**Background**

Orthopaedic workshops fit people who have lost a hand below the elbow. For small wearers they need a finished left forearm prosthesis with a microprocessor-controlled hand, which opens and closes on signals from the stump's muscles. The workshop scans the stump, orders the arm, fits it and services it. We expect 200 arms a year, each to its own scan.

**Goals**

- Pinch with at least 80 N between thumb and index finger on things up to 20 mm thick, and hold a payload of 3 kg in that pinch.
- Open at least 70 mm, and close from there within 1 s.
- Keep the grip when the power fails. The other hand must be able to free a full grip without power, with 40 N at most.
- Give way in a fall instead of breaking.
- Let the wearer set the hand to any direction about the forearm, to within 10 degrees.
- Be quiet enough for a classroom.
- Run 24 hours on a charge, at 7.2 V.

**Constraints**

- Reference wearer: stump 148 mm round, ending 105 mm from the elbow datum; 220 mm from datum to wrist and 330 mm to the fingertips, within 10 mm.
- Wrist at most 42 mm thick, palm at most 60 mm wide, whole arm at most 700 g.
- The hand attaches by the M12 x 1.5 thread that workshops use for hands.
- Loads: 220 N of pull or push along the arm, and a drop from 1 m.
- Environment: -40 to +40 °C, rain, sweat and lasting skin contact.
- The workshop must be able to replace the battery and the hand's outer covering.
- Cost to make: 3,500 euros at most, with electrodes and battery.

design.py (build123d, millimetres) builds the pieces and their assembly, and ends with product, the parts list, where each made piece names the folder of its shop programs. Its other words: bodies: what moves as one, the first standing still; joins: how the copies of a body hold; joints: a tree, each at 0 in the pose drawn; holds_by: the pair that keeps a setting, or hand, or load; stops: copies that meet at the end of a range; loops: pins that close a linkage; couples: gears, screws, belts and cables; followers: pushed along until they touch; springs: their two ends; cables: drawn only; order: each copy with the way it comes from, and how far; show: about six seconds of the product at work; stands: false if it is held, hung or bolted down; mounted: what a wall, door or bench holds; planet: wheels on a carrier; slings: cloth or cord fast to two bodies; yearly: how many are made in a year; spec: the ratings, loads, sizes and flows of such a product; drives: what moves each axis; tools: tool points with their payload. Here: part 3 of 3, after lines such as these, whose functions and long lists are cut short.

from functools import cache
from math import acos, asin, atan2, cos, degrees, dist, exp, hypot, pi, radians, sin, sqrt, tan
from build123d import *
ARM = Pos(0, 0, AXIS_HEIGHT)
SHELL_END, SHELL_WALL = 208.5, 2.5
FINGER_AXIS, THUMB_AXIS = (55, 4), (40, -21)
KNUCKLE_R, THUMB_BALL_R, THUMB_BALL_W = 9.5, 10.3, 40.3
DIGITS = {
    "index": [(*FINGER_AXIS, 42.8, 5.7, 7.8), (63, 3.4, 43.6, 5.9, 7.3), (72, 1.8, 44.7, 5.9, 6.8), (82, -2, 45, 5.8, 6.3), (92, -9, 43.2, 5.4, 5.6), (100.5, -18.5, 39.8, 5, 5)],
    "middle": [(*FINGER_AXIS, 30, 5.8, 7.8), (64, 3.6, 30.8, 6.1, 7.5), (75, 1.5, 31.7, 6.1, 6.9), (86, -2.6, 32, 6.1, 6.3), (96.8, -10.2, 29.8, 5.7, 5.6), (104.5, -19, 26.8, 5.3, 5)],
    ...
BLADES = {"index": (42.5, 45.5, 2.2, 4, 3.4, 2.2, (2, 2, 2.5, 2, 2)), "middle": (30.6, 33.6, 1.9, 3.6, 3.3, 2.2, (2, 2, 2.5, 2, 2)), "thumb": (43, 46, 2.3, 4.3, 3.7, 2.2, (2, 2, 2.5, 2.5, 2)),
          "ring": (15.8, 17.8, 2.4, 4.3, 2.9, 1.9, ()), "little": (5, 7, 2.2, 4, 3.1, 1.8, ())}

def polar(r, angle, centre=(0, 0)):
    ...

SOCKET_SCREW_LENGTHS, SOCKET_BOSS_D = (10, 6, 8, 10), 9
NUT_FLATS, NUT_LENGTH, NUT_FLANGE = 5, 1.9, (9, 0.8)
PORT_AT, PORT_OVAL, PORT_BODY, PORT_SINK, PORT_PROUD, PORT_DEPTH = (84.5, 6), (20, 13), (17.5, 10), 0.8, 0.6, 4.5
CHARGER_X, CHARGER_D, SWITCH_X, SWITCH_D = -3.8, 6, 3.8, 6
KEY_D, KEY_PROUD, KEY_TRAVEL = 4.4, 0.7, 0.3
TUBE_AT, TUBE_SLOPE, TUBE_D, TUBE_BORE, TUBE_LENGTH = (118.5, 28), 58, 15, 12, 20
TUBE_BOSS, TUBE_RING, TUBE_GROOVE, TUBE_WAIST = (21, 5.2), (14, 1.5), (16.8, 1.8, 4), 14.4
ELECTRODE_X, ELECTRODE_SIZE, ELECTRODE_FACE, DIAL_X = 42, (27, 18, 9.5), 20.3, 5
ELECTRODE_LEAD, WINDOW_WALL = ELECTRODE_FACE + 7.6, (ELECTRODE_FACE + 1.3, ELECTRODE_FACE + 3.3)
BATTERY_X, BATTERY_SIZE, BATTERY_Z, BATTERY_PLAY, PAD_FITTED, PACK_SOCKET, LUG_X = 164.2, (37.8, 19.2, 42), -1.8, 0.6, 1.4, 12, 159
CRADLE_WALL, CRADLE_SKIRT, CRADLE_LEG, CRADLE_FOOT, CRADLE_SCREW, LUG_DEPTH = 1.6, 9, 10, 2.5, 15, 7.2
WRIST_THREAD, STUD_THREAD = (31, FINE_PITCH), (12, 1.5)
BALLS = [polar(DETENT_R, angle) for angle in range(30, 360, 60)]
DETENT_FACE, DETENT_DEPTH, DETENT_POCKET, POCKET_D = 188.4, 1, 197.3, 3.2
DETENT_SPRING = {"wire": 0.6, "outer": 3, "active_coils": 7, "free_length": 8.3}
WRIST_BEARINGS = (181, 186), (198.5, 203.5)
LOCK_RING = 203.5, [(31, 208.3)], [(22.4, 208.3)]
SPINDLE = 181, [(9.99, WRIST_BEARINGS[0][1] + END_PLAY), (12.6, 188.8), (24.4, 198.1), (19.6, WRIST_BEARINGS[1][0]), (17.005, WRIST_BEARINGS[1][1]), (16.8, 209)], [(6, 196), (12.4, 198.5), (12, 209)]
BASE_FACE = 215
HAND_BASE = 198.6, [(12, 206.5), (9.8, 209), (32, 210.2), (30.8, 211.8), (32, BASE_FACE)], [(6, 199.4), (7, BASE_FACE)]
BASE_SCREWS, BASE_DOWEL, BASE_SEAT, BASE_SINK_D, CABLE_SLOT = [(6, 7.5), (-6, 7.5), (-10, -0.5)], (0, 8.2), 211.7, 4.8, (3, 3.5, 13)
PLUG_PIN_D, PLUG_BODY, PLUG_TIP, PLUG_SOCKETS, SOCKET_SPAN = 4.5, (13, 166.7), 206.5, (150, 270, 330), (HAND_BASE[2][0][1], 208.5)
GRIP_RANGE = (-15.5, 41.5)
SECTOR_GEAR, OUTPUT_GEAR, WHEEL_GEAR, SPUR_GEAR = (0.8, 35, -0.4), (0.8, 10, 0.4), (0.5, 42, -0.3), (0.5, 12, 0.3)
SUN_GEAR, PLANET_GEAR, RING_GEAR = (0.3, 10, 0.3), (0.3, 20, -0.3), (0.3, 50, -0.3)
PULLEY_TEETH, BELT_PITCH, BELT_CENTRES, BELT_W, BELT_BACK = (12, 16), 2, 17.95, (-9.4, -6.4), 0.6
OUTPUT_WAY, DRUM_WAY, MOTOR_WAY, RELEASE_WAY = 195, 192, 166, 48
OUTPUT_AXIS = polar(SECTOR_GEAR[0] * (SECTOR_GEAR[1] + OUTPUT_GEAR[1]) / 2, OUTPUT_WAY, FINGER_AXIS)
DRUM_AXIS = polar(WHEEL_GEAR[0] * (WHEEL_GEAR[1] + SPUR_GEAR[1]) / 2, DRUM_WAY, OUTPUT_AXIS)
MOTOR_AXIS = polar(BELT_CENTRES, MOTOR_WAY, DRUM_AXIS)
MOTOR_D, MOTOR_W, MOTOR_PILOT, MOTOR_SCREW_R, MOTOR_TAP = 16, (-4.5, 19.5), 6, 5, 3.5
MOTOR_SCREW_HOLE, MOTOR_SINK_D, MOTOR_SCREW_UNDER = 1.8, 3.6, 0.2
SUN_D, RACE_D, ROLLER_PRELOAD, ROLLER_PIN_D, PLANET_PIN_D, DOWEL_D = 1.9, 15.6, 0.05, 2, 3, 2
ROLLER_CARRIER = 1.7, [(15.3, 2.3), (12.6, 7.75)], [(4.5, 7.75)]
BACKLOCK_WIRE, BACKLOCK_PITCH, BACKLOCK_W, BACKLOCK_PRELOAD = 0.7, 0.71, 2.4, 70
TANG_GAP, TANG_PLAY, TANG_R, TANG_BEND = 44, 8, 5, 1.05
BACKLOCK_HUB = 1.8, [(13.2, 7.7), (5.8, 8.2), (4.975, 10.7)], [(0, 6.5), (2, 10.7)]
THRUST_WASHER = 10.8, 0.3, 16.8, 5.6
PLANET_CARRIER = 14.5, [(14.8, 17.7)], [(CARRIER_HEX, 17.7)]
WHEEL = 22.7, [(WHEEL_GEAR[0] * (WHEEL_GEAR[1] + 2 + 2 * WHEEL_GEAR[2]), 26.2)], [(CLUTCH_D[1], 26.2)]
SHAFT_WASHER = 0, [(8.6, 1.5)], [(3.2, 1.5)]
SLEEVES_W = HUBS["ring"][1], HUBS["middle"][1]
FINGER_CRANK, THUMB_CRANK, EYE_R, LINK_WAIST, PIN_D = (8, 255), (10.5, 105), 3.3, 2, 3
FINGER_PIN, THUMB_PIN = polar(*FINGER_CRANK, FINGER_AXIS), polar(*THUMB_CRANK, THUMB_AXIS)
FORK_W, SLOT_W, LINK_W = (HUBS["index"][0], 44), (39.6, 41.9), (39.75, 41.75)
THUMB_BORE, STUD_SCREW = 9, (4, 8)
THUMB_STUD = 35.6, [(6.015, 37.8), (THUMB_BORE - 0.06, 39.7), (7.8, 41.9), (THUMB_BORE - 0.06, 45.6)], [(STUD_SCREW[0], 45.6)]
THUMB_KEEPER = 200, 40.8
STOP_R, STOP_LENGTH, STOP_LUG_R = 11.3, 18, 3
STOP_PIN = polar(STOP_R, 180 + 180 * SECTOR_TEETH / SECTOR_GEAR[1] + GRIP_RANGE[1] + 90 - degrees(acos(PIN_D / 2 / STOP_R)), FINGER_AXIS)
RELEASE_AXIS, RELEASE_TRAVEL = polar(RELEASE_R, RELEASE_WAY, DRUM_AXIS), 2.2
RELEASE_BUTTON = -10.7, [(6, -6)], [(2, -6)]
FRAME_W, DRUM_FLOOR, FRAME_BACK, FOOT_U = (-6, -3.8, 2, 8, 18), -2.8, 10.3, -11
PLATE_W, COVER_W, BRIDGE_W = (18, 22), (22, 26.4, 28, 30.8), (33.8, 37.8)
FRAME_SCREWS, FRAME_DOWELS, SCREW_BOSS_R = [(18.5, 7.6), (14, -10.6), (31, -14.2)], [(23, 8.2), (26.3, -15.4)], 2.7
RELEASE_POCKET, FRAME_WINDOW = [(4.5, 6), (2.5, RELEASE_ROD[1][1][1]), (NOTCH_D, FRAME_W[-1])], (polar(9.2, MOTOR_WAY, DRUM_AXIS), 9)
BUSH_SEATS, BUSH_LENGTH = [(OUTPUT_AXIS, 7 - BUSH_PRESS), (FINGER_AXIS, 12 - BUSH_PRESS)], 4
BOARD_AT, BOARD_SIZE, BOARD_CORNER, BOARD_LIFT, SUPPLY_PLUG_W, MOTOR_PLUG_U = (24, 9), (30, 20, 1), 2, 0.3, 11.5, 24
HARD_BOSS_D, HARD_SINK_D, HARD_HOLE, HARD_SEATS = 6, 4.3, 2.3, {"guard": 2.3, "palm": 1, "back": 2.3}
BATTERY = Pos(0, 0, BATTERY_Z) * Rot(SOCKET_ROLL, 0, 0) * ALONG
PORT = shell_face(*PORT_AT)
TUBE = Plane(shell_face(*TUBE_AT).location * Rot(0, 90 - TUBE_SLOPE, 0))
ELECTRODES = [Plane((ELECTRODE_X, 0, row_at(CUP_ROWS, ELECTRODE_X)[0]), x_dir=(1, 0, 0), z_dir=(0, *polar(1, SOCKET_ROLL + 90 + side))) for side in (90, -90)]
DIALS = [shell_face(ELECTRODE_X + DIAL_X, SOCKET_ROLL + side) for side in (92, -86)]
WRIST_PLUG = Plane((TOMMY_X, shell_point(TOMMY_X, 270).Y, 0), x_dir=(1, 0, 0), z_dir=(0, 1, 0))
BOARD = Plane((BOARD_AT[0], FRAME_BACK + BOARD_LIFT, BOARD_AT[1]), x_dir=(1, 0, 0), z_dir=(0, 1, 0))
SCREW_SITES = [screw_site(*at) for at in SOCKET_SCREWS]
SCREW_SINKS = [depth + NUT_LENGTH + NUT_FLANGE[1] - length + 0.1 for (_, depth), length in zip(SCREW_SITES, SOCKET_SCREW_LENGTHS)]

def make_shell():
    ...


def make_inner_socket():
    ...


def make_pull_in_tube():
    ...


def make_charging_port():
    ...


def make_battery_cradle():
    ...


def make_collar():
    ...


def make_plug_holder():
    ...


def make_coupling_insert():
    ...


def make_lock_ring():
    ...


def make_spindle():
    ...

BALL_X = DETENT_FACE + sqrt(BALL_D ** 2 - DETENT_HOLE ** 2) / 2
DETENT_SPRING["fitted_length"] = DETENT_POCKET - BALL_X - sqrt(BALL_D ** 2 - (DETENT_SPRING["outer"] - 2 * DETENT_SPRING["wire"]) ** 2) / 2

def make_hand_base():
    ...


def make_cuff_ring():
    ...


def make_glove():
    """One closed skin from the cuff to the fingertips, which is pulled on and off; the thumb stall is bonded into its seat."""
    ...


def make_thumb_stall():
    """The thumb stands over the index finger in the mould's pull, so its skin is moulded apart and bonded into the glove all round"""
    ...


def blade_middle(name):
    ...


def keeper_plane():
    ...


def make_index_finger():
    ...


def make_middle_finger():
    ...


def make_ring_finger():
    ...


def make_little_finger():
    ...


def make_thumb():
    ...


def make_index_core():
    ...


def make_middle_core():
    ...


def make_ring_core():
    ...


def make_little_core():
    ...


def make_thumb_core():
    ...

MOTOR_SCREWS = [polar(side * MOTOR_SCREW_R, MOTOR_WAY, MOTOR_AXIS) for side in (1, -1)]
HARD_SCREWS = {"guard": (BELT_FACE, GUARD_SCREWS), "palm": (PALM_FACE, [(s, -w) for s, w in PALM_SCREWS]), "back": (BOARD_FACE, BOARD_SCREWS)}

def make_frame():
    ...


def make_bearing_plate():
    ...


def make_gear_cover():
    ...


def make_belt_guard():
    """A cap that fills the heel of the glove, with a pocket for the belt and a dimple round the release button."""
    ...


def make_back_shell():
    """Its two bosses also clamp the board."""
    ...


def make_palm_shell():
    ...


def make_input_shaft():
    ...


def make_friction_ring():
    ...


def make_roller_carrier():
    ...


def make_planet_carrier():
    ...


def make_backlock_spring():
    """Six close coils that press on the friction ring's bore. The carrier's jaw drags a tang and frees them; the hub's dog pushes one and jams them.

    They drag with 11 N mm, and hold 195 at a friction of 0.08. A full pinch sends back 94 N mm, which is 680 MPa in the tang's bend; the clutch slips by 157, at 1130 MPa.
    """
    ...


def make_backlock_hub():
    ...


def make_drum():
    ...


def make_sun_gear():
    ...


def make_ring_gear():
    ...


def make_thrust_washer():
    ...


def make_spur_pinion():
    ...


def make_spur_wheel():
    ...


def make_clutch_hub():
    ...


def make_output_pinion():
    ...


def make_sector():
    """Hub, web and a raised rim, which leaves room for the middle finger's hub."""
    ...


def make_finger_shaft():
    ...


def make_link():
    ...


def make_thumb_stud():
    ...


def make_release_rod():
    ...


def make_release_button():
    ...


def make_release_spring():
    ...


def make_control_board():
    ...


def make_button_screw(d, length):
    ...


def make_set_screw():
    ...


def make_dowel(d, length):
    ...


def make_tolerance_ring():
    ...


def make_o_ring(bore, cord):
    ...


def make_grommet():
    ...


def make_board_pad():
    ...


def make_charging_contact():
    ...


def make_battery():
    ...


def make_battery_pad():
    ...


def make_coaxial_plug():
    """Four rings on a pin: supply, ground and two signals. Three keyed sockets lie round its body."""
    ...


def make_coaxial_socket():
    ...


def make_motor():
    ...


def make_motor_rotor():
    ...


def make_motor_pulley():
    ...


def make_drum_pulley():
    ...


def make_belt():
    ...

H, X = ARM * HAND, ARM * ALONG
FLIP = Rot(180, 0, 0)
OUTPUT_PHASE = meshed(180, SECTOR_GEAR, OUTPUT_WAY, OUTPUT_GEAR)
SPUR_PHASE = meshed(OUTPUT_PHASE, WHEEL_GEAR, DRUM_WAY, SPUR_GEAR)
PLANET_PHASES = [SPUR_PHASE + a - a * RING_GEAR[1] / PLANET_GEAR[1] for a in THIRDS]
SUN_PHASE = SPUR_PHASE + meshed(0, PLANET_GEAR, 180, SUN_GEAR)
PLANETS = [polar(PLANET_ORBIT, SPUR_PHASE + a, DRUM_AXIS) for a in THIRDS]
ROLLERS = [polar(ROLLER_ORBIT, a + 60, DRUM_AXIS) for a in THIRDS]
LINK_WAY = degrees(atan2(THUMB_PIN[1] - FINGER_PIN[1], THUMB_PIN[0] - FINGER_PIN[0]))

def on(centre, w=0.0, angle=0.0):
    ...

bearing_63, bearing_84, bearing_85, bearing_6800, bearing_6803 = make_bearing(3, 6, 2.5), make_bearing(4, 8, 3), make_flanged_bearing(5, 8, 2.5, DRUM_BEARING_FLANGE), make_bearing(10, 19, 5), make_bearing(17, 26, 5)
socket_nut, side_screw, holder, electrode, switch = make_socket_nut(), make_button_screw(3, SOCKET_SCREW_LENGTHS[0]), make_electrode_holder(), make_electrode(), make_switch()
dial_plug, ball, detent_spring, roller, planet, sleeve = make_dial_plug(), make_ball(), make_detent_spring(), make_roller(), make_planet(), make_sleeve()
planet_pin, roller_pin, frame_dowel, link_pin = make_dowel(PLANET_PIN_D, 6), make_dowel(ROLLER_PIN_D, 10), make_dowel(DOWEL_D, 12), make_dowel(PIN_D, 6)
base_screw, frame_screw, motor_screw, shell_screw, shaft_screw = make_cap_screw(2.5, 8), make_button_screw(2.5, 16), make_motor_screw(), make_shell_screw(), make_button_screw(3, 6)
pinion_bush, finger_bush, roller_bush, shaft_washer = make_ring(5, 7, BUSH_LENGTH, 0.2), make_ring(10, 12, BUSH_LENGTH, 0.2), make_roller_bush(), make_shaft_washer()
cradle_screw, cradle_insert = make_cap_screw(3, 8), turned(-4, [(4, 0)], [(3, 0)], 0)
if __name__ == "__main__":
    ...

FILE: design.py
    washer_w, screw_seats = SHAFT_WASHER[1][0][1], [ARM * plane.location * Pos(0, 0, -sink) for (plane, _), sink in zip(SCREW_SITES, SCREW_SINKS)]
    pinion_bearings, bushes = (PLATE_W[1] - 3, COVER_W[1]), (PLATE_W[1] - BUSH_LENGTH, BRIDGE_W[0])
    assembly = Compound(children=[
        ARM * make_shell(),  # Shell-1
        ARM * make_inner_socket(),  # Inner socket-1
        *[ARM * plane.location * Pos(0, 0, -depth - NUT_LENGTH - 0.1) * socket_nut for plane, depth in SCREW_SITES],  # Socket nut
        *[screw_seats[k] * side_screw for k in (0, 3)],  # Side socket screw
        screw_seats[1] * make_button_screw(3, SOCKET_SCREW_LENGTHS[1]),  # Top socket screw-1
        screw_seats[2] * make_button_screw(3, SOCKET_SCREW_LENGTHS[2]),  # Bottom socket screw-1
        *[ARM * plane.location * holder for plane in ELECTRODES],  # Electrode holder
        *[ARM * plane.location * electrode for plane in ELECTRODES],  # Electrode
        *[ARM * plane.location * dial_plug for plane in DIALS],  # Dial plug
        ARM * WRIST_PLUG.location * dial_plug,  # Wrist plug-1
        ARM * TUBE.location * make_pull_in_tube(),  # Pull-in tube-1
        ARM * TUBE.location * Pos(0, 0, sum(TUBE_GROOVE[1:]) / 2 - TUBE_LENGTH) * make_o_ring(*TUBE_RING),  # Tube O-ring-1
        ARM * PORT.location * make_charging_port(),  # Charging port-1
        ARM * PORT.location * Pos(CHARGER_X, 0) * make_charging_contact(),  # Charging contact-1
        ARM * PORT.location * Pos(SWITCH_X, 0) * switch[0],  # Power switch-1
        ARM * PORT.location * Pos(SWITCH_X, 0) * switch[1],  # Power switch key-1
        ARM * BATTERY * make_battery(),  # Battery-1
        ARM * BATTERY * Pos(0, 0, BATTERY_X - BATTERY_SIZE[2] - PAD_FITTED) * make_battery_pad(),  # Battery pad-1
        ARM * BATTERY * make_battery_cradle(),  # Battery cradle-1
        *[ARM * BATTERY * Pos(0, side * CRADLE_SCREW, LUG_X) * FLIP * cradle_insert for side in (1, -1)],  # Cradle insert
        *[ARM * BATTERY * Pos(0, side * CRADLE_SCREW, LUG_X - CRADLE_FOOT) * FLIP * cradle_screw for side in (1, -1)],  # Cradle screw
        X * make_collar(),  # Collar-1
        X * make_plug_holder(),  # Plug holder-1
        X * make_grommet(),  # Plug grommet-1
        X * make_coaxial_plug(),  # Coaxial plug-1
        X * make_coupling_insert(),  # Coupling insert-1
        X * make_lock_ring(),  # Lock ring-1
        X * Pos(0, 0, WRIST_BEARINGS[0][0]) * bearing_6800[0],  # Rear wrist bearing inner-1
        X * Pos(0, 0, WRIST_BEARINGS[0][0]) * bearing_6800[1],  # Rear wrist bearing outer-1
        X * Pos(0, 0, WRIST_BEARINGS[1][0]) * bearing_6803[0],  # Front wrist bearing inner-1
        X * Pos(0, 0, WRIST_BEARINGS[1][0]) * bearing_6803[1],  # Front wrist bearing outer-1
        X * make_spindle(),  # Spindle-1
        *[X * Pos(*at, BALL_X) * ball for at in BALLS],  # Detent ball
        *[X * Pos(*at, DETENT_POCKET - DETENT_SPRING["fitted_length"]) * detent_spring for at in BALLS],  # Detent spring
        X * make_hand_base(),  # Hand base-1
        X * make_coaxial_socket(),  # Coaxial socket-1
        *[X * Pos(*at, BASE_SEAT) * FLIP * base_screw for at in BASE_SCREWS],  # Base screw
        X * Pos(*BASE_DOWEL, BASE_FACE - 4) * make_dowel(DOWEL_D, 8),  # Base dowel-1
        X * make_cuff_ring(),  # Cuff ring-1
        ARM * make_glove(),  # Glove-1
        H * make_thumb_stall(),  # Thumb stall-1
        H * make_belt_guard(),  # Belt guard-1
        H * make_palm_shell(),  # Palm shell-1
        H * make_back_shell(),  # Back shell-1
        *[H * face.location * Pos(*at, -HARD_SEATS[name]) * FLIP * shell_screw for name, (face, places) in HARD_SCREWS.items() for at in places],  # Shell screw
        H * make_frame(),  # Frame-1
        H * make_bearing_plate(),  # Bearing plate-1
        H * make_gear_cover(),  # Gear cover-1
        *[on(at, COVER_W[2]) * frame_screw for at in FRAME_SCREWS],  # Frame screw
        *[on(at, FRAME_W[-1] - 4) * frame_dowel for at in FRAME_DOWELS],  # Frame dowel
        on(MOTOR_AXIS, 0, MOTOR_WAY + 180) * make_motor(),  # Motor-1
        on(MOTOR_AXIS) * make_motor_rotor(),  # Motor rotor-1
        *[on(at, FRAME_W[0] + MOTOR_SCREW_UNDER) * FLIP * motor_screw for at in MOTOR_SCREWS],  # Motor screw
        on(MOTOR_AXIS) * make_motor_pulley(),  # Motor pulley-1
        on(DRUM_AXIS) * make_drum_pulley(),  # Drum pulley-1
        H * make_belt(),  # Belt-1
        on(DRUM_AXIS) * make_input_shaft(),  # Input shaft-1
        on(DRUM_AXIS, DRUM_FLOOR - 2.5) * bearing_63[0],  # Input bearing inner-1
        on(DRUM_AXIS, DRUM_FLOOR - 2.5) * bearing_63[1],  # Input bearing outer-1
        on(DRUM_AXIS, 0, RELEASE_WAY) * make_drum(),  # Drum-1
        on(DRUM_AXIS) * make_friction_ring(),  # Friction ring-1
        *[on(at) * roller for at in ROLLERS],  # Roller
        *[on(at) * roller_bush for at in ROLLERS],  # Roller bush
        on(DRUM_AXIS, 0, 60) * make_roller_carrier(),  # Roller carrier-1
        *[on(at, ROLLER_CARRIER[1][-1][1] - 10) * roller_pin for at in ROLLERS],  # Roller pin
        on(DRUM_AXIS, BACKLOCK_W, TANG_PLAY) * make_backlock_spring(),  # Backlock spring-1
        on(DRUM_AXIS, 0, 2 * TANG_PLAY) * make_backlock_hub(),  # Backlock hub-1
        on(DRUM_AXIS, BACKLOCK_HUB[1][1][1]) * bearing_85[0],  # Drum bearing inner-1
        on(DRUM_AXIS, BACKLOCK_HUB[1][1][1]) * bearing_85[1],  # Drum bearing outer-1
        on(DRUM_AXIS, 0, SUN_PHASE) * make_sun_gear(),  # Sun gear-1
        on(DRUM_AXIS, THRUST_WASHER[0]) * make_thrust_washer(),  # Thrust washer-1
        on(DRUM_AXIS, 0, SPUR_PHASE) * make_ring_gear(),  # Ring gear-1
        *[on(at, 0, phase) * planet for at, phase in zip(PLANETS, PLANET_PHASES)],  # Planet
        *[on(at, PLANET_CARRIER[1][-1][1] - 6) * planet_pin for at in PLANETS],  # Planet pin
        on(DRUM_AXIS, 0, SPUR_PHASE) * make_planet_carrier(),  # Planet carrier-1
        on(DRUM_AXIS, 0, SPUR_PHASE) * make_spur_pinion(),  # Spur pinion-1
        *[on(DRUM_AXIS, w) * bearing_84[0] for w in pinion_bearings],  # Pinion bearing inner
        *[on(DRUM_AXIS, w) * bearing_84[1] for w in pinion_bearings],  # Pinion bearing outer
        on(OUTPUT_AXIS, 0, OUTPUT_PHASE) * make_spur_wheel(),  # Spur wheel-1
        on(OUTPUT_AXIS, WHEEL[0]) * make_tolerance_ring(),  # Clutch ring-1
        on(OUTPUT_AXIS, 0, OUTPUT_PHASE) * make_clutch_hub(),  # Clutch hub-1
        on(OUTPUT_AXIS, 0, OUTPUT_PHASE) * make_output_pinion(),  # Output pinion-1
        *[on(OUTPUT_AXIS, w) * pinion_bush for w in bushes],  # Pinion bush
        *[on(FINGER_AXIS, w) * finger_bush for w in bushes],  # Knuckle bush
        on(RELEASE_AXIS) * make_release_rod(),  # Release rod-1
        on(RELEASE_AXIS) * make_release_button(),  # Release button-1
        on(RELEASE_AXIS, RELEASE_BUTTON[1][0][1]) * make_release_spring(),  # Release spring-1
        on(STOP_PIN, BRIDGE_W[1] - STOP_LENGTH) * make_dowel(PIN_D, STOP_LENGTH),  # Stop pin-1
        on(FINGER_AXIS, 0, 180) * make_sector(),  # Sector-1
        on(FINGER_AXIS) * make_finger_shaft(),  # Finger shaft-1
        *[on(FINGER_AXIS, w) * sleeve for w in SLEEVES_W],  # Sleeve
        *[on(FINGER_AXIS, w) * shaft_washer for w in (BLADES["index"][1], BLADES["little"][0] - washer_w)],  # Shaft washer
        *[place * shaft_screw for place in (on(FINGER_AXIS, BLADES["index"][1] + washer_w), on(FINGER_AXIS, BLADES["little"][0] - washer_w) * FLIP)],  # Shaft screw
        H * make_index_finger(),  # Index finger-1
        H * make_middle_finger(),  # Middle finger-1
        H * make_ring_finger(),  # Ring finger-1
        H * make_little_finger(),  # Little finger-1
        H * make_thumb(),  # Thumb-1
        H * make_index_core(),  # Index finger core-1
        H * make_middle_core(),  # Middle finger core-1
        H * make_ring_core(),  # Ring finger core-1
        H * make_little_core(),  # Little finger core-1
        H * make_thumb_core(),  # Thumb core-1
        on(THUMB_AXIS) * make_thumb_stud(),  # Thumb stud-1
        on(THUMB_AXIS, BRIDGE_W[0]) * FLIP * make_button_screw(*STUD_SCREW),  # Thumb stud screw-1
        H * keeper_plane().location * Pos(0, 0, THUMB_STUD[1][2][0] / 2 + 3.1) * make_set_screw(),  # Thumb keeper screw-1
        on(FINGER_PIN, LINK_W[0], LINK_WAY) * make_link(),  # Link-1
        *[on(at, FORK_W[0]) * link_pin for at in (FINGER_PIN, THUMB_PIN)],  # Link pin
        H * BOARD.location * make_control_board(),  # Control board-1
        H * BOARD.location * Pos(0, 0, -BOARD_LIFT) * make_board_pad(),  # Board pad-1
    ])


def point(frame, *at):
    return list((frame * Pos(*at)).position)


def way(frame, *along):
    return list(((frame * Pos(*along)).position - frame.position).normalized())


def copies(name, count):
    return [f"{name}-{k + 1}" for k in range(count)]


def made(name, material, finish, **more):
    return {name: {"folder": name.lower().replace(" ", "_").replace("-", "_"), "material": material, "finish": finish, **more}}


def bought(name, what, **more):
    return {name: {"bought": what, **more}}


def core_step(name):
    """A core is turned onto its blade, about the centre of the blade's arc."""
    key = name.split()[0].lower()
    middle = blade_middle(key)
    turn = degrees(middle.length / middle.radius) * (1 if key == "thumb" else -1)
    return put(f"{name} core-1", way(H, *(middle % 1)), 5, turn={"at": point(H, *middle.arc_center), "axis": RADIAL, "angle": round(turn)})

def ball_bearing(name, what, **more):
    return {**bought(f"{name} inner", what, **more), **bought(f"{name} outer", what, **more)}


def thread(male, d, pitch, start, end, at=(0, 0)):
    return {"male": male, "d": d, "pitch": pitch, "from": [*at, start], "to": [*at, end]}


def hinge(name, base, moves, centre, w, **more):
    return {"name": name, "type": "hinge", "on": base, "moves": moves, "at": point(H, *centre, w), "axis": RADIAL, **more}


def put(names, direction=None, travel=40, **more):
    return {"put": [names] if isinstance(names, str) else names, **({"from": direction, "travel": travel} if direction else {}), **more}


def rings(name, k=1):
    return [f"{name} inner-{k}", f"{name} outer-{k}"]


def group(name, *steps):
    return {"group": name, "steps": list(steps)}


def shell_steps(name, piece):
    """A hard shell and its two screws."""
    k, outward = list(HARD_SCREWS).index(name), -HARD_SCREWS[name][0].z_dir
    return put(piece, way(H, *map(round, outward)), 30), put(copies("Shell screw", 6)[2 * k:2 * k + 2], way(H, *outward), 15)


def out_of_cup(plane, depth):
    """The way out of the socket for what is pressed into its wall from inside."""
    return [[-depth * v for v in plane.z_dir], [-90, 0, 0]]


def lead(d, finish, body, *stations):
    """A cable through stations (frame, point, direction)."""
    return {"d": d, "finish": finish, "through": [[body, point(frame, *at), way(frame, *along)] for frame, at, along in stations]}


def to_plug(angle):
    """A lead's way past the battery into the coaxial plug's socket at that angle."""
    return [(X, (*polar(15.6, angle, (0, BATTERY_Z)), 122), (0, 0, 1)), (X, (*polar(15.6, angle, (0, BATTERY_Z)), 152), (0, 0, 1)), (X, (*polar(15, angle), 163), (*polar(-0.1, angle), 1)),
            (X, (*polar(7, angle), PLUG_BODY[1] + 3), (*polar(-1, angle), 0)), (X, (*polar(PLUG_BODY[0] / 2 - 1.5, angle), PLUG_BODY[1] + 3), (*polar(-1, angle), 0))]


RADIAL, ULNAR, DORSAL, AHEAD, BEHIND = way(H, 0, 0, 1), way(H, 0, 0, -1), [0, 1, 0], [1, 0, 0], [-1, 0, 0]
B, PORT_FRAME, MOTOR_FRAME = ARM * BATTERY, ARM * PORT.location, on(MOTOR_AXIS, 0, MOTOR_WAY + 180)
# The socket leaves the shell backward, and rises over its rim.
SOCKET_WAY = [[-5, 0, 0.1], [-18, 0, 1.8], [-107, 0, 0]]
SKIN, BLACK, STEEL = "#e4e4e4 rubber", "black anodised aluminium", "blackened steel"
DIGIT_NAMES = ("Index finger", "Middle finger", "Ring finger", "Little finger", "Thumb")
# Belt 1.33, friction stage 9.2, planets 6, spur pair 3.5, sector 3.5: 903 to 1.
FRICTION_RATIO, PLANET_RATIO = 1 + RACE_D / SUN_D, 1 + RING_GEAR[1] / SUN_GEAR[1]
RATIO = PULLEY_TEETH[1] / PULLEY_TEETH[0] * FRICTION_RATIO * PLANET_RATIO * WHEEL_GEAR[1] / SPUR_GEAR[1] * SECTOR_GEAR[1] / OUTPUT_GEAR[1]
# The controller limits the motor to 2.8 A, at which it gives MOTOR_PEAK.
MOTOR_RATED, MOTOR_PEAK, MOTOR_RPM, EFFICIENCY = 0.0048, 0.015, 12000, 0.6
MOTOR = "coreless DC motor 16 x 24 with graphite brushes and suppression capacitor, 7.2 V 4.4 W, 12000 rpm, 1.8 ohm, 5.5 mN m/A, 4.8 mN m rated, 15 mN m at 2.8 A"
SWITCH = "sealed tactile push-button switch with lead, 6 mm, 12 V 50 mA"
PACK_PLUG = BATTERY_X - BATTERY_SIZE[2] + 3
BOARD_TOP = FRAME_BACK + BOARD_LIFT + BOARD_SIZE[2] + 0.9
# The pinch bears on each pad, 3.8 from the middle of the tip.
INDEX_WAY, THUMB_WAY = 59, -121
INDEX_PAD, THUMB_PAD = (point(H, *polar(-3.8, angle, DIGITS[name][-1]), DIGITS[name][-1][2]) for name, angle in (("index", INDEX_WAY), ("thumb", THUMB_WAY)))

product = {
    "name": "Myoelectric forearm prosthesis with microprocessor-controlled hand",
    "yearly": 200,
    # Bar of 42CrMo4 is bought quenched and tempered. Screws and threads in metal get removable thread lock.
    # Gears, the thumb's pivots, detents, clutch and release are greased; the friction stage and the backlock get a film of traction oil only.
    "pieces": {
        **made("Shell", "PA12", "white paint"),
        **made("Inner socket", "PA12", "#1a3599 paint"),
        **made("Pull-in tube", "PA12", "black plastic"),
        **made("Charging port", "PA12", "#c4966e paint"),
        **made("Battery cradle", "PA12", "black plastic"),
        **made("Electrode holder", "silicone", "#c9c9c4 rubber"),
        **made("Collar", "aluminium 6061-T6", BLACK, threads=[thread(False, *WRIST_THREAD, LOCK_RING[0], SHELL_END)]),
        **made("Plug holder", "aluminium 6061-T6", BLACK),
        **made("Coupling insert", "stainless steel 420", "stainless steel"),
        **made("Lock ring", "stainless steel 303", "stainless steel", threads=[thread(True, *WRIST_THREAD, LOCK_RING[0], LOCK_RING[1][0][1])]),
        **made("Spindle", "stainless steel 303", "stainless steel", threads=[thread(False, *STUD_THREAD, SPINDLE[2][1][1], SPINDLE[2][2][1])]),
        **made("Detent spring", "spring steel", "steel"),
        **made("Hand base", "aluminium 7075-T6", BLACK, threads=[thread(True, *STUD_THREAD, HAND_BASE[0], HAND_BASE[1][0][1])]),
        **made("Cuff ring", "acetal (POM)", "#e4e4e4 plastic"),
        **made("Glove", "silicone", SKIN),
        **made("Thumb stall", "silicone", SKIN),
        **{k: v for name in ("Belt guard", "Palm shell", "Back shell") for k, v in made(name, "PA12", "white plastic").items()},
        **made("Frame", "aluminium 7075-T6", BLACK),
        **made("Bearing plate", "aluminium 7075-T6", BLACK),
        **made("Gear cover", "aluminium 7075-T6", BLACK),
        **made("Input shaft", "bearing steel 100Cr6", "steel"),
        **made("Roller", "bearing steel 100Cr6", "steel"),
        **made("Roller bush", "acetal (POM)", "dark grey plastic"),
        **made("Friction ring", "bearing steel 100Cr6", "steel"),
        **made("Roller carrier", "alloy steel 42CrMo4", STEEL),
        **made("Backlock spring", "spring steel", "steel", flexible=True),
        **made("Backlock hub", "alloy steel 42CrMo4", STEEL),
        **made("Drum", "alloy steel 42CrMo4", STEEL),
        **made("Thrust washer", "spring steel", "steel"),
        **made("Sun gear", "case-hardening steel 16MnCr5", "steel"),
        **made("Planet", "case-hardening steel 16MnCr5", "steel"),
        **made("Ring gear", "alloy steel 42CrMo4", STEEL),
        **made("Planet carrier", "alloy steel 42CrMo4", STEEL),
        **made("Spur pinion", "case-hardening steel 16MnCr5", "steel"),
        **made("Spur wheel", "case-hardening steel 16MnCr5", STEEL),
        **made("Clutch hub", "alloy steel 42CrMo4", STEEL),
        **made("Output pinion", "case-hardening steel 16MnCr5", "steel"),
        **made("Sector", "case-hardening steel 16MnCr5", STEEL),
        **made("Finger shaft", "alloy steel 42CrMo4", STEEL),
        **made("Shaft washer", "alloy steel 42CrMo4", STEEL),
        **made("Sleeve", "alloy steel 42CrMo4", STEEL),
        **made("Link", "alloy steel 42CrMo4", STEEL),
        **made("Thumb stud", "alloy steel 42CrMo4", STEEL),
        **made("Release rod", "stainless steel 303", "stainless steel"),
        **made("Release button", "stainless steel 303", "stainless steel"),
        **made("Release spring", "spring steel", "steel"),
        **{k: v for name in ("Index finger", "Middle finger", "Thumb") for k, v in made(name, "aluminium 7075-T6", BLACK).items()},
        **{k: v for name in ("Ring finger", "Little finger") for k, v in made(name, "alloy steel 42CrMo4", STEEL).items()},
        **{k: v for name in DIGIT_NAMES for k, v in made(f"{name} core", "PA12", "white plastic").items()},
        **made("Control board", "FR4", "green"),
        **bought("Socket nut", "flanged nut M3 with hexagon shank, 5 across flats", material="stainless steel 304", finish="stainless steel", threads=[thread(False, 3, 0.5, -NUT_FLANGE[1], NUT_LENGTH)]),
        **{k: v for name, length in zip(("Side", "Top", "Bottom"), SOCKET_SCREW_LENGTHS) for k, v in bought(f"{name} socket screw", f"ISO7380 M3x{length}", finish="stainless steel").items()},
        **bought("Tube O-ring", "ORING 14x1.5"),
        **bought("Electrode", "myoelectric electrode sensor 27 x 18 with amplifier, 50 Hz filter and gain dial, 5 to 9 V 1 mA", finish="#3a3a3a plastic", material="ABS", grams=4.4),
        **bought("Dial plug", "blanking plug 4 mm", finish="black rubber", material="rubber"),
        **bought("Wrist plug", "blanking plug 4 mm", finish="white rubber", material="rubber"),
        **bought("Charging contact", "magnetic charging connector with lead, 2 poles, 8.4 V 1 A", finish="#5a4632 plastic", material="PA6", grams=0.6),
        **bought("Power switch", SWITCH, finish="#c4966e plastic", material="PA6", grams=0.4),
        **bought("Power switch key", SWITCH, finish="#c4966e plastic", material="PA6", grams=0.1),
        **bought("Battery", "lithium-ion battery pack 2S 18350, 7.2 V 1.2 Ah 5 A, with protection circuit, on/off input for a push-button, fuse, thermistor and a blocking diode in its charge lead", finish="#2a6fb0 plastic", material="PVC", grams=54),
        **bought("Battery pad", "self-adhesive foam pad 15 x 15 x 2", finish="black foam", material="foam"),
        **bought("Cradle insert", "INSERT M3x4"),
        **bought("Cradle screw", "ISO4762 M3x8"),
        **bought("Plug grommet", "rubber grommet, bore 8, hole 11, panel 2", finish="black rubber", material="rubber"),
        **bought("Coaxial plug", "coaxial wrist plug, 4 slip rings, 12 V 3 A", finish="gold", material="brass C360", grams=6),
        **bought("Coaxial socket", "coaxial wrist socket, 4 slip ring contacts, 12 V 3 A", finish="black plastic", material="PA6", grams=1),
        **ball_bearing("Rear wrist bearing", "BEARING 6800"),
        **ball_bearing("Front wrist bearing", "BEARING 6803"),
        **ball_bearing("Input bearing", "ball bearing MR63 3x6x2.5", finish="steel", material="bearing steel 100Cr6"),
        **ball_bearing("Drum bearing", "flanged ball bearing MF85ZZ 5x8x2.5", finish="steel", material="bearing steel 100Cr6"),
        **ball_bearing("Pinion bearing", "ball bearing MR84 4x8x3", finish="steel", material="bearing steel 100Cr6"),
        **bought("Pinion bush", "wrapped plain bearing bush ISO 3547, steel-backed, PTFE-lined, 5x7x4", finish="zinc steel", material="steel DC01"),
        **bought("Knuckle bush", "wrapped plain bearing bush ISO 3547, steel-backed, PTFE-lined, 10x12x4", finish="zinc steel", material="steel DC01"),
        **bought("Clutch ring", "torque-limiting tolerance ring 14x15x3.5, slips at 3 N m", finish="stainless steel", material="stainless spring steel 301"),
        **bought("Detent ball", "BALL 3"),
        **bought("Motor", MOTOR, finish="steel", grams=18, threads=[thread(False, 1.6, 0.35, MOTOR_W[0], MOTOR_W[0] + MOTOR_TAP, (side * MOTOR_SCREW_R, 0)) for side in (1, -1)]),
        **bought("Motor rotor", MOTOR, finish="copper", grams=7),
        **bought("Motor pulley", "timing pulley GT2, 12 teeth, bore 2", finish="aluminium", material="aluminium 6061-T6"),
        **bought("Drum pulley", "timing pulley GT2, 16 teeth, bore 3", finish="aluminium", material="aluminium 6061-T6"),
        **bought("Belt", "toothed belt GT2, 64 mm, 3 wide", finish="black rubber", material="rubber"),
        **bought("Base screw", "ISO4762 M2.5x8"),
        **bought("Frame screw", "ISO7380 M2.5x16"),
        **bought("Motor screw", "countersunk screw ISO 7046 M1.6 x 4", finish="steel", material="stainless steel 304", threads=[thread(True, 1.6, 0.35, -0.8, -4)]),
        **bought("Shell screw", "ISO7045 M2x5"),
        **bought("Shaft screw", "ISO7380 M3x6"),
        **bought("Thumb stud screw", "ISO7380 M4x8"),
        **bought("Thumb keeper screw", "ISO4026 M2x3"),
        **bought("Board pad", "self-adhesive insulating thermal pad, glass-reinforced, 0.3 thick, cut to the board", finish="grey plastic", material="PET"),
        **bought("Base dowel", "ISO2338 2x8"),
        **bought("Frame dowel", "ISO2338 2x12"),
        **bought("Roller pin", "hardened dowel pin ISO 8734 2 x 10", finish="steel", material="bearing steel 100Cr6"),
        **bought("Planet pin", "hardened dowel pin ISO 8734 3 x 6", finish="steel", material="bearing steel 100Cr6"),
        **bought("Link pin", "hardened dowel pin ISO 8734 3 x 6", finish="steel", material="bearing steel 100Cr6"),
        **bought("Stop pin", "hardened dowel pin ISO 8734 3 x 18", finish="steel", material="bearing steel 100Cr6"),
    },
    "bodies": {
        "forearm": ["Shell-1"],
        "hand": ["Spindle-1", "Rear wrist bearing inner-1", "Front wrist bearing inner-1", *copies("Detent spring", len(BALLS)), "Hand base-1", "Coaxial socket-1", *copies("Base screw", 3), "Base dowel-1", "Cuff ring-1", "Glove-1", "Thumb stall-1",
                 "Frame-1", "Bearing plate-1", "Gear cover-1", *copies("Frame screw", 3), *copies("Frame dowel", 2), "Motor-1", *copies("Motor screw", 2), "Belt-1", "Input bearing outer-1", "Drum-1", "Friction ring-1",
                 "Drum bearing outer-1", "Thrust washer-1", "Ring gear-1", *copies("Pinion bearing outer", 2), *copies("Pinion bush", 2), *copies("Knuckle bush", 2), "Release spring-1", "Stop pin-1", "Thumb stud-1", "Thumb stud screw-1",
                 "Control board-1", "Board pad-1", "Belt guard-1", "Palm shell-1", "Back shell-1", *copies("Shell screw", 6)],
        **{f"ball {k}": [f"Detent ball-{k}"] for k, _ in enumerate(BALLS, 1)},
        "fingers": ["Sector-1", "Finger shaft-1", *copies("Sleeve", 2), *copies("Shaft washer", 2), *copies("Shaft screw", 2), "Link pin-1", *(f"{name}{core}-1" for name in DIGIT_NAMES[:4] for core in ("", " core"))],
        "thumb": ["Thumb-1", "Thumb core-1", "Thumb keeper screw-1", "Link pin-2"],
        "link": ["Link-1"],
        "output shaft": ["Output pinion-1", "Clutch hub-1", "Clutch ring-1", "Spur wheel-1"],
        "planet carrier": ["Spur pinion-1", "Planet carrier-1", *copies("Planet pin", 3), *copies("Pinion bearing inner", 2)],
        **{f"planet {k}": [f"Planet-{k}"] for k in (1, 2, 3)},
        "backlock": ["Backlock hub-1", "Sun gear-1", "Drum bearing inner-1", "Backlock spring-1", "Roller carrier-1", *copies("Roller pin", 3)],
        **{f"roller {k}": [f"Roller-{k}", f"Roller bush-{k}"] for k in (1, 2, 3)},
        "input shaft": ["Input shaft-1", "Input bearing inner-1", "Drum pulley-1"],
        "rotor": ["Motor rotor-1", "Motor pulley-1"],
        "release": ["Release rod-1", "Release button-1"],
        "key": ["Power switch key-1"],
    },
    "joins": [
        *([a, b, "glue"] for a, b in (("Collar-1", "Shell-1"), ("Charging port-1", "Shell-1"), ("Charging contact-1", "Charging port-1"), ("Power switch-1", "Charging port-1"),
                                      ("Battery pad-1", "Battery cradle-1"), ("Coaxial socket-1", "Hand base-1"), ("Board pad-1", "Frame-1"))),
        *([f"Socket nut-{k}", "Inner socket-1", "glue"] for k, _ in enumerate(SCREW_SITES, 1)),
        *([f"{name} core-1", f"{name}-1", "glue"] for name in DIGIT_NAMES),
        # Silicone adhesive.
        ["Thumb stall-1", "Glove-1", "glue"],
        # Retaining compound.
        *([a, b, "glue"] for a, b in (("Motor pulley-1", "Motor rotor-1"), ("Drum pulley-1", "Input shaft-1"), ("Friction ring-1", "Drum-1"), ("Ring gear-1", "Drum-1"), ("Drum bearing inner-1", "Backlock hub-1"))),
        # The pull-in tube is pushed back into the cup when the socket comes off for a new battery.
        ["Tube O-ring-1", "Inner socket-1", "snap"], ["Pull-in tube-1", "Tube O-ring-1", "press"],
        *([f"Cradle insert-{k}", "Shell-1", "press"] for k in (1, 2)),
        *([f"Electrode holder-{k}", "Inner socket-1", "snap"] for k in (1, 2)),
        *([f"Electrode-{k}", f"Electrode holder-{k}", "press"] for k in (1, 2)),
        *([f"Dial plug-{k}", "Shell-1", "snap"] for k in (1, 2)), ["Wrist plug-1", "Shell-1", "snap"],
        ["Plug grommet-1", "Plug holder-1", "snap"], ["Coaxial plug-1", "Plug grommet-1", "snap"],
        ["Cuff ring-1", "Glove-1", "snap"], ["Glove-1", "Hand base-1", "snap"],
        ["Clutch ring-1", "Clutch hub-1", "press"], ["Spur wheel-1", "Clutch ring-1", "press"],
        *([f"{name} pin-{k}", f"{name} carrier-1", "press"] for name in ("Roller", "Planet") for k in (1, 2, 3)),
        *([f"{name}-{k}", plate, "press"] for name in ("Pinion bearing outer", "Pinion bush", "Knuckle bush") for k, plate in ((1, "Bearing plate-1"), (2, "Gear cover-1"))),
        *([f"{a}-1", f"{b}-1", "press"] for a, b in (
            ("Rear wrist bearing outer", "Coupling insert"), ("Front wrist bearing outer", "Coupling insert"), ("Front wrist bearing inner", "Spindle"),
            ("Input bearing inner", "Input shaft"), ("Input bearing outer", "Frame"), ("Drum bearing outer", "Drum"), ("Sun gear", "Backlock hub"),
            ("Release button", "Release rod"), ("Stop pin", "Gear cover"), ("Thumb stud", "Gear cover"), ("Link pin", "Index finger"))),
        ["Link pin-2", "Thumb-1", "press"],
    ],
    "joints": [
        {"name": "wrist", "type": "hinge", "on": "forearm", "moves": "hand", "at": point(X, 0, 0, DETENT_FACE), "axis": AHEAD, "holds_by": ["Detent ball-1", "Coupling insert-1"]},
        *({"name": f"detent {k}", "type": "slide", "on": "hand", "moves": f"ball {k}", "at": point(X, *at, BALL_X), "axis": AHEAD, "range": [0, 0.5]} for k, at in enumerate(BALLS, 1)),
        hinge("grip", "hand", "fingers", FINGER_AXIS, 28, range=list(GRIP_RANGE)),
        hinge("thumb", "hand", "thumb", THUMB_AXIS, THUMB_BALL_W),
        hinge("link", "fingers", "link", FINGER_PIN, sum(LINK_W) / 2),
        hinge("output shaft", "hand", "output shaft", OUTPUT_AXIS, 28),
        hinge("planet carrier", "hand", "planet carrier", DRUM_AXIS, 24),
        *(hinge(f"planet {k + 1}", "planet carrier", f"planet {k + 1}", at, 12.7) for k, at in enumerate(PLANETS)),
        hinge("backlock", "hand", "backlock", DRUM_AXIS, 8.7),
        *(hinge(f"roller {k + 1}", "backlock", f"roller {k + 1}", at, -1) for k, at in enumerate(ROLLERS)),
        hinge("input shaft", "hand", "input shaft", DRUM_AXIS, -4),
        hinge("rotor", "hand", "rotor", MOTOR_AXIS, 0),
        {"name": "release", "type": "slide", "on": "hand", "moves": "release", "at": point(H, *RELEASE_AXIS, 4), "axis": RADIAL, "range": [0, RELEASE_TRAVEL]},
        {"name": "power switch", "type": "slide", "on": "forearm", "moves": "key", "at": point(PORT_FRAME, SWITCH_X, 0, 0), "axis": way(PORT_FRAME, 0, 0, -1), "range": [0, KEY_TRAVEL]},
    ],
    # The skin is fast to the palm and to the digits, and folds at the knuckles and the bellows.
    "slings": [["Glove-1", "hand", "fingers"], ["Thumb stall-1", "hand", "thumb"]],
    "stops": [
        {"joint": "grip", "at": GRIP_RANGE[1], "between": ["Sector-1", "Stop pin-1"]},
        {"joint": "release", "at": 0, "between": ["Release rod-1", "Frame-1"]},
        {"joint": "release", "at": RELEASE_TRAVEL, "between": ["Release button-1", "Frame-1"]},
    ],
    "loops": [{"between": ["link", "thumb"], "at": point(H, *THUMB_PIN, sum(LINK_W) / 2), "axis": RADIAL}],
    "couples": [
        {"follows": "output shaft", "drive": "grip", "ratio": -SECTOR_GEAR[1] / OUTPUT_GEAR[1], "between": ["Output pinion-1", "Sector-1"]},
        {"follows": "planet carrier", "drive": "output shaft", "ratio": -WHEEL_GEAR[1] / SPUR_GEAR[1], "between": ["Spur pinion-1", "Spur wheel-1"]},
        *({"follows": f"planet {k}", "drive": "planet carrier", "ratio": -RING_GEAR[1] / PLANET_GEAR[1], "between": [f"Planet-{k}", "Ring gear-1"], "planet": True} for k in (1, 2, 3)),
        {"follows": "backlock", "drive": "planet carrier", "ratio": PLANET_RATIO, "between": ["Sun gear-1", "Planet-1"], "planet": True},
        *({"follows": f"roller {k}", "drive": "backlock", "ratio": -2 * RACE_D / (RACE_D - SUN_D), "between": [f"Roller-{k}", "Friction ring-1"], "friction": True, "planet": True} for k in (1, 2, 3)),
        {"follows": "input shaft", "drive": "backlock", "ratio": FRICTION_RATIO, "between": ["Input shaft-1", "Roller-1"], "friction": True, "planet": True},
        {"follows": "rotor", "drive": "input shaft", "between": ["Motor pulley-1", "Drum pulley-1"], "belt": "Belt-1"},
    ],
    "followers": [{"joint": f"detent {k}", "between": [f"Detent ball-{k}", "Coupling insert-1"], "toward": -1} for k, _ in enumerate(BALLS, 1)],
    "springs": [
        *({"copy": f"Detent spring-{k}", "from": ["hand", point(X, *at, DETENT_POCKET)], "to": [f"ball {k}", point(X, *at, DETENT_POCKET - DETENT_SPRING["fitted_length"])]} for k, at in enumerate(BALLS, 1)),
        {"copy": "Release spring-1", "from": ["hand", point(H, *RELEASE_AXIS, RELEASE_POCKET[0][1])], "to": ["release", point(H, *RELEASE_AXIS, RELEASE_BUTTON[1][0][1])]},
    ],
    # There is no switched brake: the backlock holds the grip without current
    "drives": [{"joint": "grip", "by": ["Motor-1", "Motor rotor-1"], "rated": round(MOTOR_RATED * RATIO * EFFICIENCY, 1), "peak": round(MOTOR_PEAK * RATIO * EFFICIENCY, 1), "speed": round(6 * MOTOR_RPM / RATIO), "brake": True}],
    # The payload is what the pinch holds by friction
    "tools": [{"on": "Index finger core-1", "at": INDEX_PAD, "payload_kg": 3}],
    # Supply: one rail of 7.2 V (8.4 V full), 2.8 A at most, from the battery with its own protection, fuse and thermistor.
    # Charging contact and power switch to one of the pack's sockets: two cores each in one keyed plug, 1 A and 1 mA. The switch works the pack's own power transistors, which cut the drive.
    # The pack's other socket to the coaxial plug: supply lead with two cores, 3 A, and a keyed plug at each end.
    # Each electrode to the coaxial plug: three cores (7.2 V, ground, signal), 1 mA, with keyed plugs; the board reads the signals on two ADC inputs.
    # Coaxial socket to the board's J1: four cores (7.2 V, ground, two signals). The board makes 3.3 V, 20 mA, for its controller, and reads the pack's voltage through a divider.
    # The board's J2 to the motor: two cores from the H-bridge, whose shunt the controller reads to hold 2.8 A and to cut the motor at stall. The backlock needs no output.
    "cables": [
        *(lead(1.5, "grey rubber", "forearm", (ARM * plane.location, (ELECTRODE_SIZE[0] / 2 - 2, 0, ELECTRODE_LEAD), (1, 0, 0)), (ARM * plane.location, (24, 0, ELECTRODE_LEAD - 0.6), (1, 0, -0.1)),
               (B, (side * 23.5, -7, 92), (-side * 0.2, -0.2, 1)), *to_plug(angle)) for plane, side, angle in zip(ELECTRODES, (-1, 1), PLUG_SOCKETS[1:])),
        lead(1.5, "black rubber", "forearm", (B, (PACK_SOCKET, -2, PACK_PLUG), (0, 0, -1)), (B, (14, 0, 113), (0.4, 0.4, -1)), (B, (19.5, 11, 98), (0, 0.5, -1)),
             (PORT_FRAME, (CHARGER_X + 1, 7, -PORT_DEPTH - 2.2), (-0.6, -1, 0.1)), (PORT_FRAME, (CHARGER_X, 1.5, -PORT_DEPTH - 1), (0, -1, 0.2))),
        lead(1.2, "black rubber", "forearm", (B, (PACK_SOCKET, 2, PACK_PLUG), (0, 0, -1)), (B, (13.5, 4, 114), (0.2, 0.6, -1)), (B, (14.5, 14, 103), (-0.1, 0.6, -1)),
             (PORT_FRAME, (SWITCH_X + 1.5, 0, -PORT_DEPTH - 1), (-1, -0.2, 0.1))),
        lead(1.6, "red rubber", "forearm", (B, (-PACK_SOCKET, 0, PACK_PLUG), (0, 0, -1)), (B, (-PACK_SOCKET, 0, 120), (0, 0, -1)), (B, (-11, 7, 114), (0.2, 1, 0)), *to_plug(PLUG_SOCKETS[0])),
        *(lead(0.9, f"{colour} rubber", "hand", (X, (out, side, SOCKET_SPAN[1]), (0, 0, 1)), (X, (4.6, side, 213.4 - out), (1, 0, 0)), (X, (7.6, side, 213.4 - out), (1, 0, 0)), (X, (12.5 + out, side, 218.4), (0, 0, 1)),
               (H, (1.8 - side, BOARD_TOP + out, 6), (0.3, 0, 1)), (H, (BOARD_AT[0] - BOARD_SIZE[0] / 2, BOARD_TOP, SUPPLY_PLUG_W + 1.5 * (k - 1.5)), (1, 0, 0)))
          for k, (colour, out, side) in enumerate((("red", -0.5, -0.5), ("black", 0.5, -0.5), ("white", -0.5, 0.5), ("yellow", 0.5, 0.5)))),
        lead(0.9, "red rubber", "hand", (H, (MOTOR_PLUG_U - 0.75, BOARD_TOP, BOARD_AT[1] + BOARD_SIZE[1] / 2), (0, 0, 1)), (H, (MOTOR_PLUG_U - 4.6, BOARD_TOP, 22.8), (-1, 0, 0)), (H, (12.6, 7.8, 22.8), (-0.2, -1, -0.2)),
             (MOTOR_FRAME, (4, 3, MOTOR_W[1] + 1.2), (0, -1, -0.4))),
        lead(0.9, "black rubber", "hand", (H, (MOTOR_PLUG_U + 0.75, BOARD_TOP, BOARD_AT[1] + BOARD_SIZE[1] / 2), (0, 0, 1)), (H, (MOTOR_PLUG_U - 4.6, BOARD_TOP, 24), (-1, 0, 0)), (H, (12.2, 7.8, 24), (-0.3, -1, 0)),
             (MOTOR_FRAME, (4, 1, MOTOR_W[1] + 3.5), (0, -1, -0.3)), (MOTOR_FRAME, (4, -3, MOTOR_W[1] + 1.2), (0, -1, -0.6))),
    ],
    "order": [
        put("Shell-1"),
        put(copies("Cradle insert", 2), BEHIND, 170),
        put("Collar-1", AHEAD),
        group("port", put("Charging port-1"), put(["Charging contact-1", "Power switch-1", "Power switch key-1"], way(PORT_FRAME, 0, 0, -1), 15)),
        put("@port", way(PORT_FRAME, 0, 0, 1), 20),
        # The pack is plugged up outside the shell; the supply lead and the electrodes' leads are laid forward through the collar.
        group("pack", put("Battery cradle-1"), put("Battery pad-1", AHEAD, 45), put("Battery-1", AHEAD, 45)),
        put("@pack", BEHIND, 170),
        put(copies("Cradle screw", 2), BEHIND, 170),
        group("socket", put("Inner socket-1"), *(put(f"Socket nut-{k}", path=out_of_cup(plane, 20)) for k, (plane, _) in enumerate(SCREW_SITES, 1)), put("Tube O-ring-1", list(TUBE.z_dir), 10)),
        put("@socket", path=SOCKET_WAY),
        *(put(name, list(plane.z_dir), 15) for name, (plane, _) in zip(("Side socket screw-1", "Top socket screw-1", "Bottom socket screw-1", "Side socket screw-2"), SCREW_SITES)),
        put("Pull-in tube-1", path=out_of_cup(TUBE, 25)),
        *(step for k, plane in enumerate(ELECTRODES, 1) for step in (put(f"Electrode holder-{k}", path=out_of_cup(plane, 18)), put(f"Electrode-{k}", path=out_of_cup(plane, 24)))),
        *(put(f"Dial plug-{k}", list(plane.z_dir), 10) for k, plane in enumerate(DIALS, 1)),
        # The three leads are plugged into the coaxial plug in front of the collar.
        group("plug", put("Plug holder-1"), put("Plug grommet-1", BEHIND, 15), put("Coaxial plug-1", BEHIND, 45)),
        put("@plug", AHEAD, 50),
        group("wrist",
              group("detents", put("Spindle-1"), put(rings("Front wrist bearing"), AHEAD, 15), put(copies("Detent spring", len(BALLS)), BEHIND, 30), put(copies("Detent ball", len(BALLS)), BEHIND, 30)),
              put("Coupling insert-1"), put(rings("Rear wrist bearing"), BEHIND, 15), put("@detents", AHEAD)),
        put("@wrist", AHEAD),
        # The tommy bar lines up the cross holes while the lock ring is tightened to 15 N m.
        put("Lock ring-1", AHEAD, 15),
        group("hand",
              put("Frame-1"), put(rings("Input bearing"), RADIAL), put("Input shaft-1", RADIAL), put(["Motor-1", "Motor rotor-1"], RADIAL), put(copies("Motor screw", 2), ULNAR, 15),
              group("belt drive", put("Motor pulley-1"), put("Belt-1", RADIAL, 10), put("Drum pulley-1", RADIAL, 10)), put("@belt drive", ULNAR, 15),
              group("drum",
                    group("backlock", put("Roller carrier-1"), put(copies("Roller pin", 3), ULNAR, 15)),
                    put("Drum-1"), put(rings("Drum bearing"), ULNAR, 20), put("Backlock hub-1", ULNAR, 20), put("Sun gear-1", RADIAL, 20), put("Friction ring-1", ULNAR, 15), put("Backlock spring-1", ULNAR, 15),
                    put("@backlock", ULNAR, 15), put(copies("Roller bush", 3), ULNAR, 10), put(copies("Roller", 3), ULNAR, 10), put("Thrust washer-1", RADIAL, 15), put("Ring gear-1", RADIAL, 15)),
              # The planets are meshed in sight, and the carrier's pins drop into them.
              put("@drum", RADIAL), put(copies("Planet", 3), RADIAL, 15),
              group("carrier", put("Planet carrier-1"), put(copies("Planet pin", 3), ULNAR, 10)), put("@carrier", RADIAL, 15),
              put("Release rod-1", RADIAL, 35), put("Release spring-1", ULNAR, 25), put("Release button-1", ULNAR, 10), put(copies("Frame dowel", 2), RADIAL, 15),
              group("plate", put("Bearing plate-1"), put(rings("Pinion bearing", 1), RADIAL, 10), put(["Pinion bush-1", "Knuckle bush-1"], RADIAL, 10)),
              put("@plate", RADIAL, 25), put("Spur pinion-1", RADIAL, 15),
              group("clutch", put("Clutch hub-1"), put("Clutch ring-1", RADIAL, 10), put("Spur wheel-1", RADIAL, 10)),
              put("@clutch", RADIAL, 15), put("Output pinion-1", RADIAL, 20), put("Sleeve-1", RADIAL, 20), put("Sector-1", RADIAL, 25),
              *(group(name, put(f"{name}-1"), core_step(name)) for name in DIGIT_NAMES),
              put("@Middle finger", RADIAL, 25),
              group("cover", put("Gear cover-1"), put(rings("Pinion bearing", 2), ULNAR, 15), put(["Pinion bush-2", "Knuckle bush-2"], ULNAR, 20), put("Stop pin-1", RADIAL, 25),
                    put("Thumb stud-1", RADIAL, 15), put("Thumb stud screw-1", ULNAR, 20)),
              put("@cover", RADIAL, 25), put(copies("Frame screw", 3), RADIAL, 30), put("Sleeve-2", RADIAL, 15), put("Finger shaft-1", RADIAL, 50),
              put("@Ring finger", ULNAR, 30), put("@Little finger", ULNAR, 20),
              group("pinch", put("Link-1"), put("@Index finger", way(H, 0, 1, 0), 20), put("Link pin-1", ULNAR, 15), put("@Thumb", way(H, 0, -1, 0), 20), put("Link pin-2", ULNAR, 20)),
              put("@pinch", RADIAL, 25), put("Thumb keeper screw-1", way(H, *polar(1, THUMB_KEEPER[0]), 0), 15),
              put("Shaft washer-1", RADIAL, 10), put("Shaft screw-1", RADIAL, 15), put("Shaft washer-2", ULNAR, 15), put("Shaft screw-2", ULNAR, 15),
              *shell_steps("guard", "Belt guard-1"), put("Board pad-1", DORSAL, 10), put("Control board-1", DORSAL, 10), put("Base dowel-1", BEHIND, 10),
              # The socket's lead, with its plug on, is laid in the base's open slot before the base is screwed on.
              group("base", put("Hand base-1"), put("Coaxial socket-1", AHEAD, 25)), put("@base", BEHIND, 15), put(copies("Base screw", 3), BEHIND, 25),
              *shell_steps("palm", "Palm shell-1"), *shell_steps("back", "Back shell-1"),
              group("glove", put("Glove-1"), put("Thumb stall-1", way(H, 1, -1, 1), 20)), put("@glove", AHEAD, 130), put("Cuff ring-1", BEHIND, 25)),
        # The hand is screwed on with 6 N m against the tommy bar.
        put("@hand", AHEAD, 25),
        put("Wrist plug-1", DORSAL, 10),
    ],
    "show": [
        {"move": {"grip": GRIP_RANGE[1]}, "seconds": 1},
        {"move": {"wrist": 90}, "seconds": 1.2},
        {"move": {"grip": GRIP_RANGE[0]}, "seconds": 1},
        {"move": {"wrist": -45}, "seconds": 1.4},
        {"move": {"grip": 30}, "seconds": 0.8},
        {"move": {"wrist": 0, "grip": 0}, "seconds": 1},
    ],
    "stands": False,
    # The wearer's stump holds the socket.
    "mounted": ["Inner socket-1"],
    # The loads are the stalled drive, a full pinch, and a pull of 22 kg along the arm.
    "spec": {"grams": 620, "volts": 7.2, "run_hours": 24, "celsius": [-40, 40], "drop_mm": 1000,
             "loads": [{"joint": "grip", "newton_metres": round(MOTOR_PEAK * RATIO * EFFICIENCY, 1)},
                       {"on": "Index finger core-1", "newtons": 100, "way": way(H, *polar(1, INDEX_WAY), 0), "at": INDEX_PAD},
                       {"on": "Thumb core-1", "newtons": 100, "way": way(H, *polar(1, THUMB_WAY), 0), "at": THUMB_PAD},
                       {"on": "Gear cover-1", "newtons": 220, "way": AHEAD, "at": point(H, *OUTPUT_AXIS, BRIDGE_W[1])}]},
}
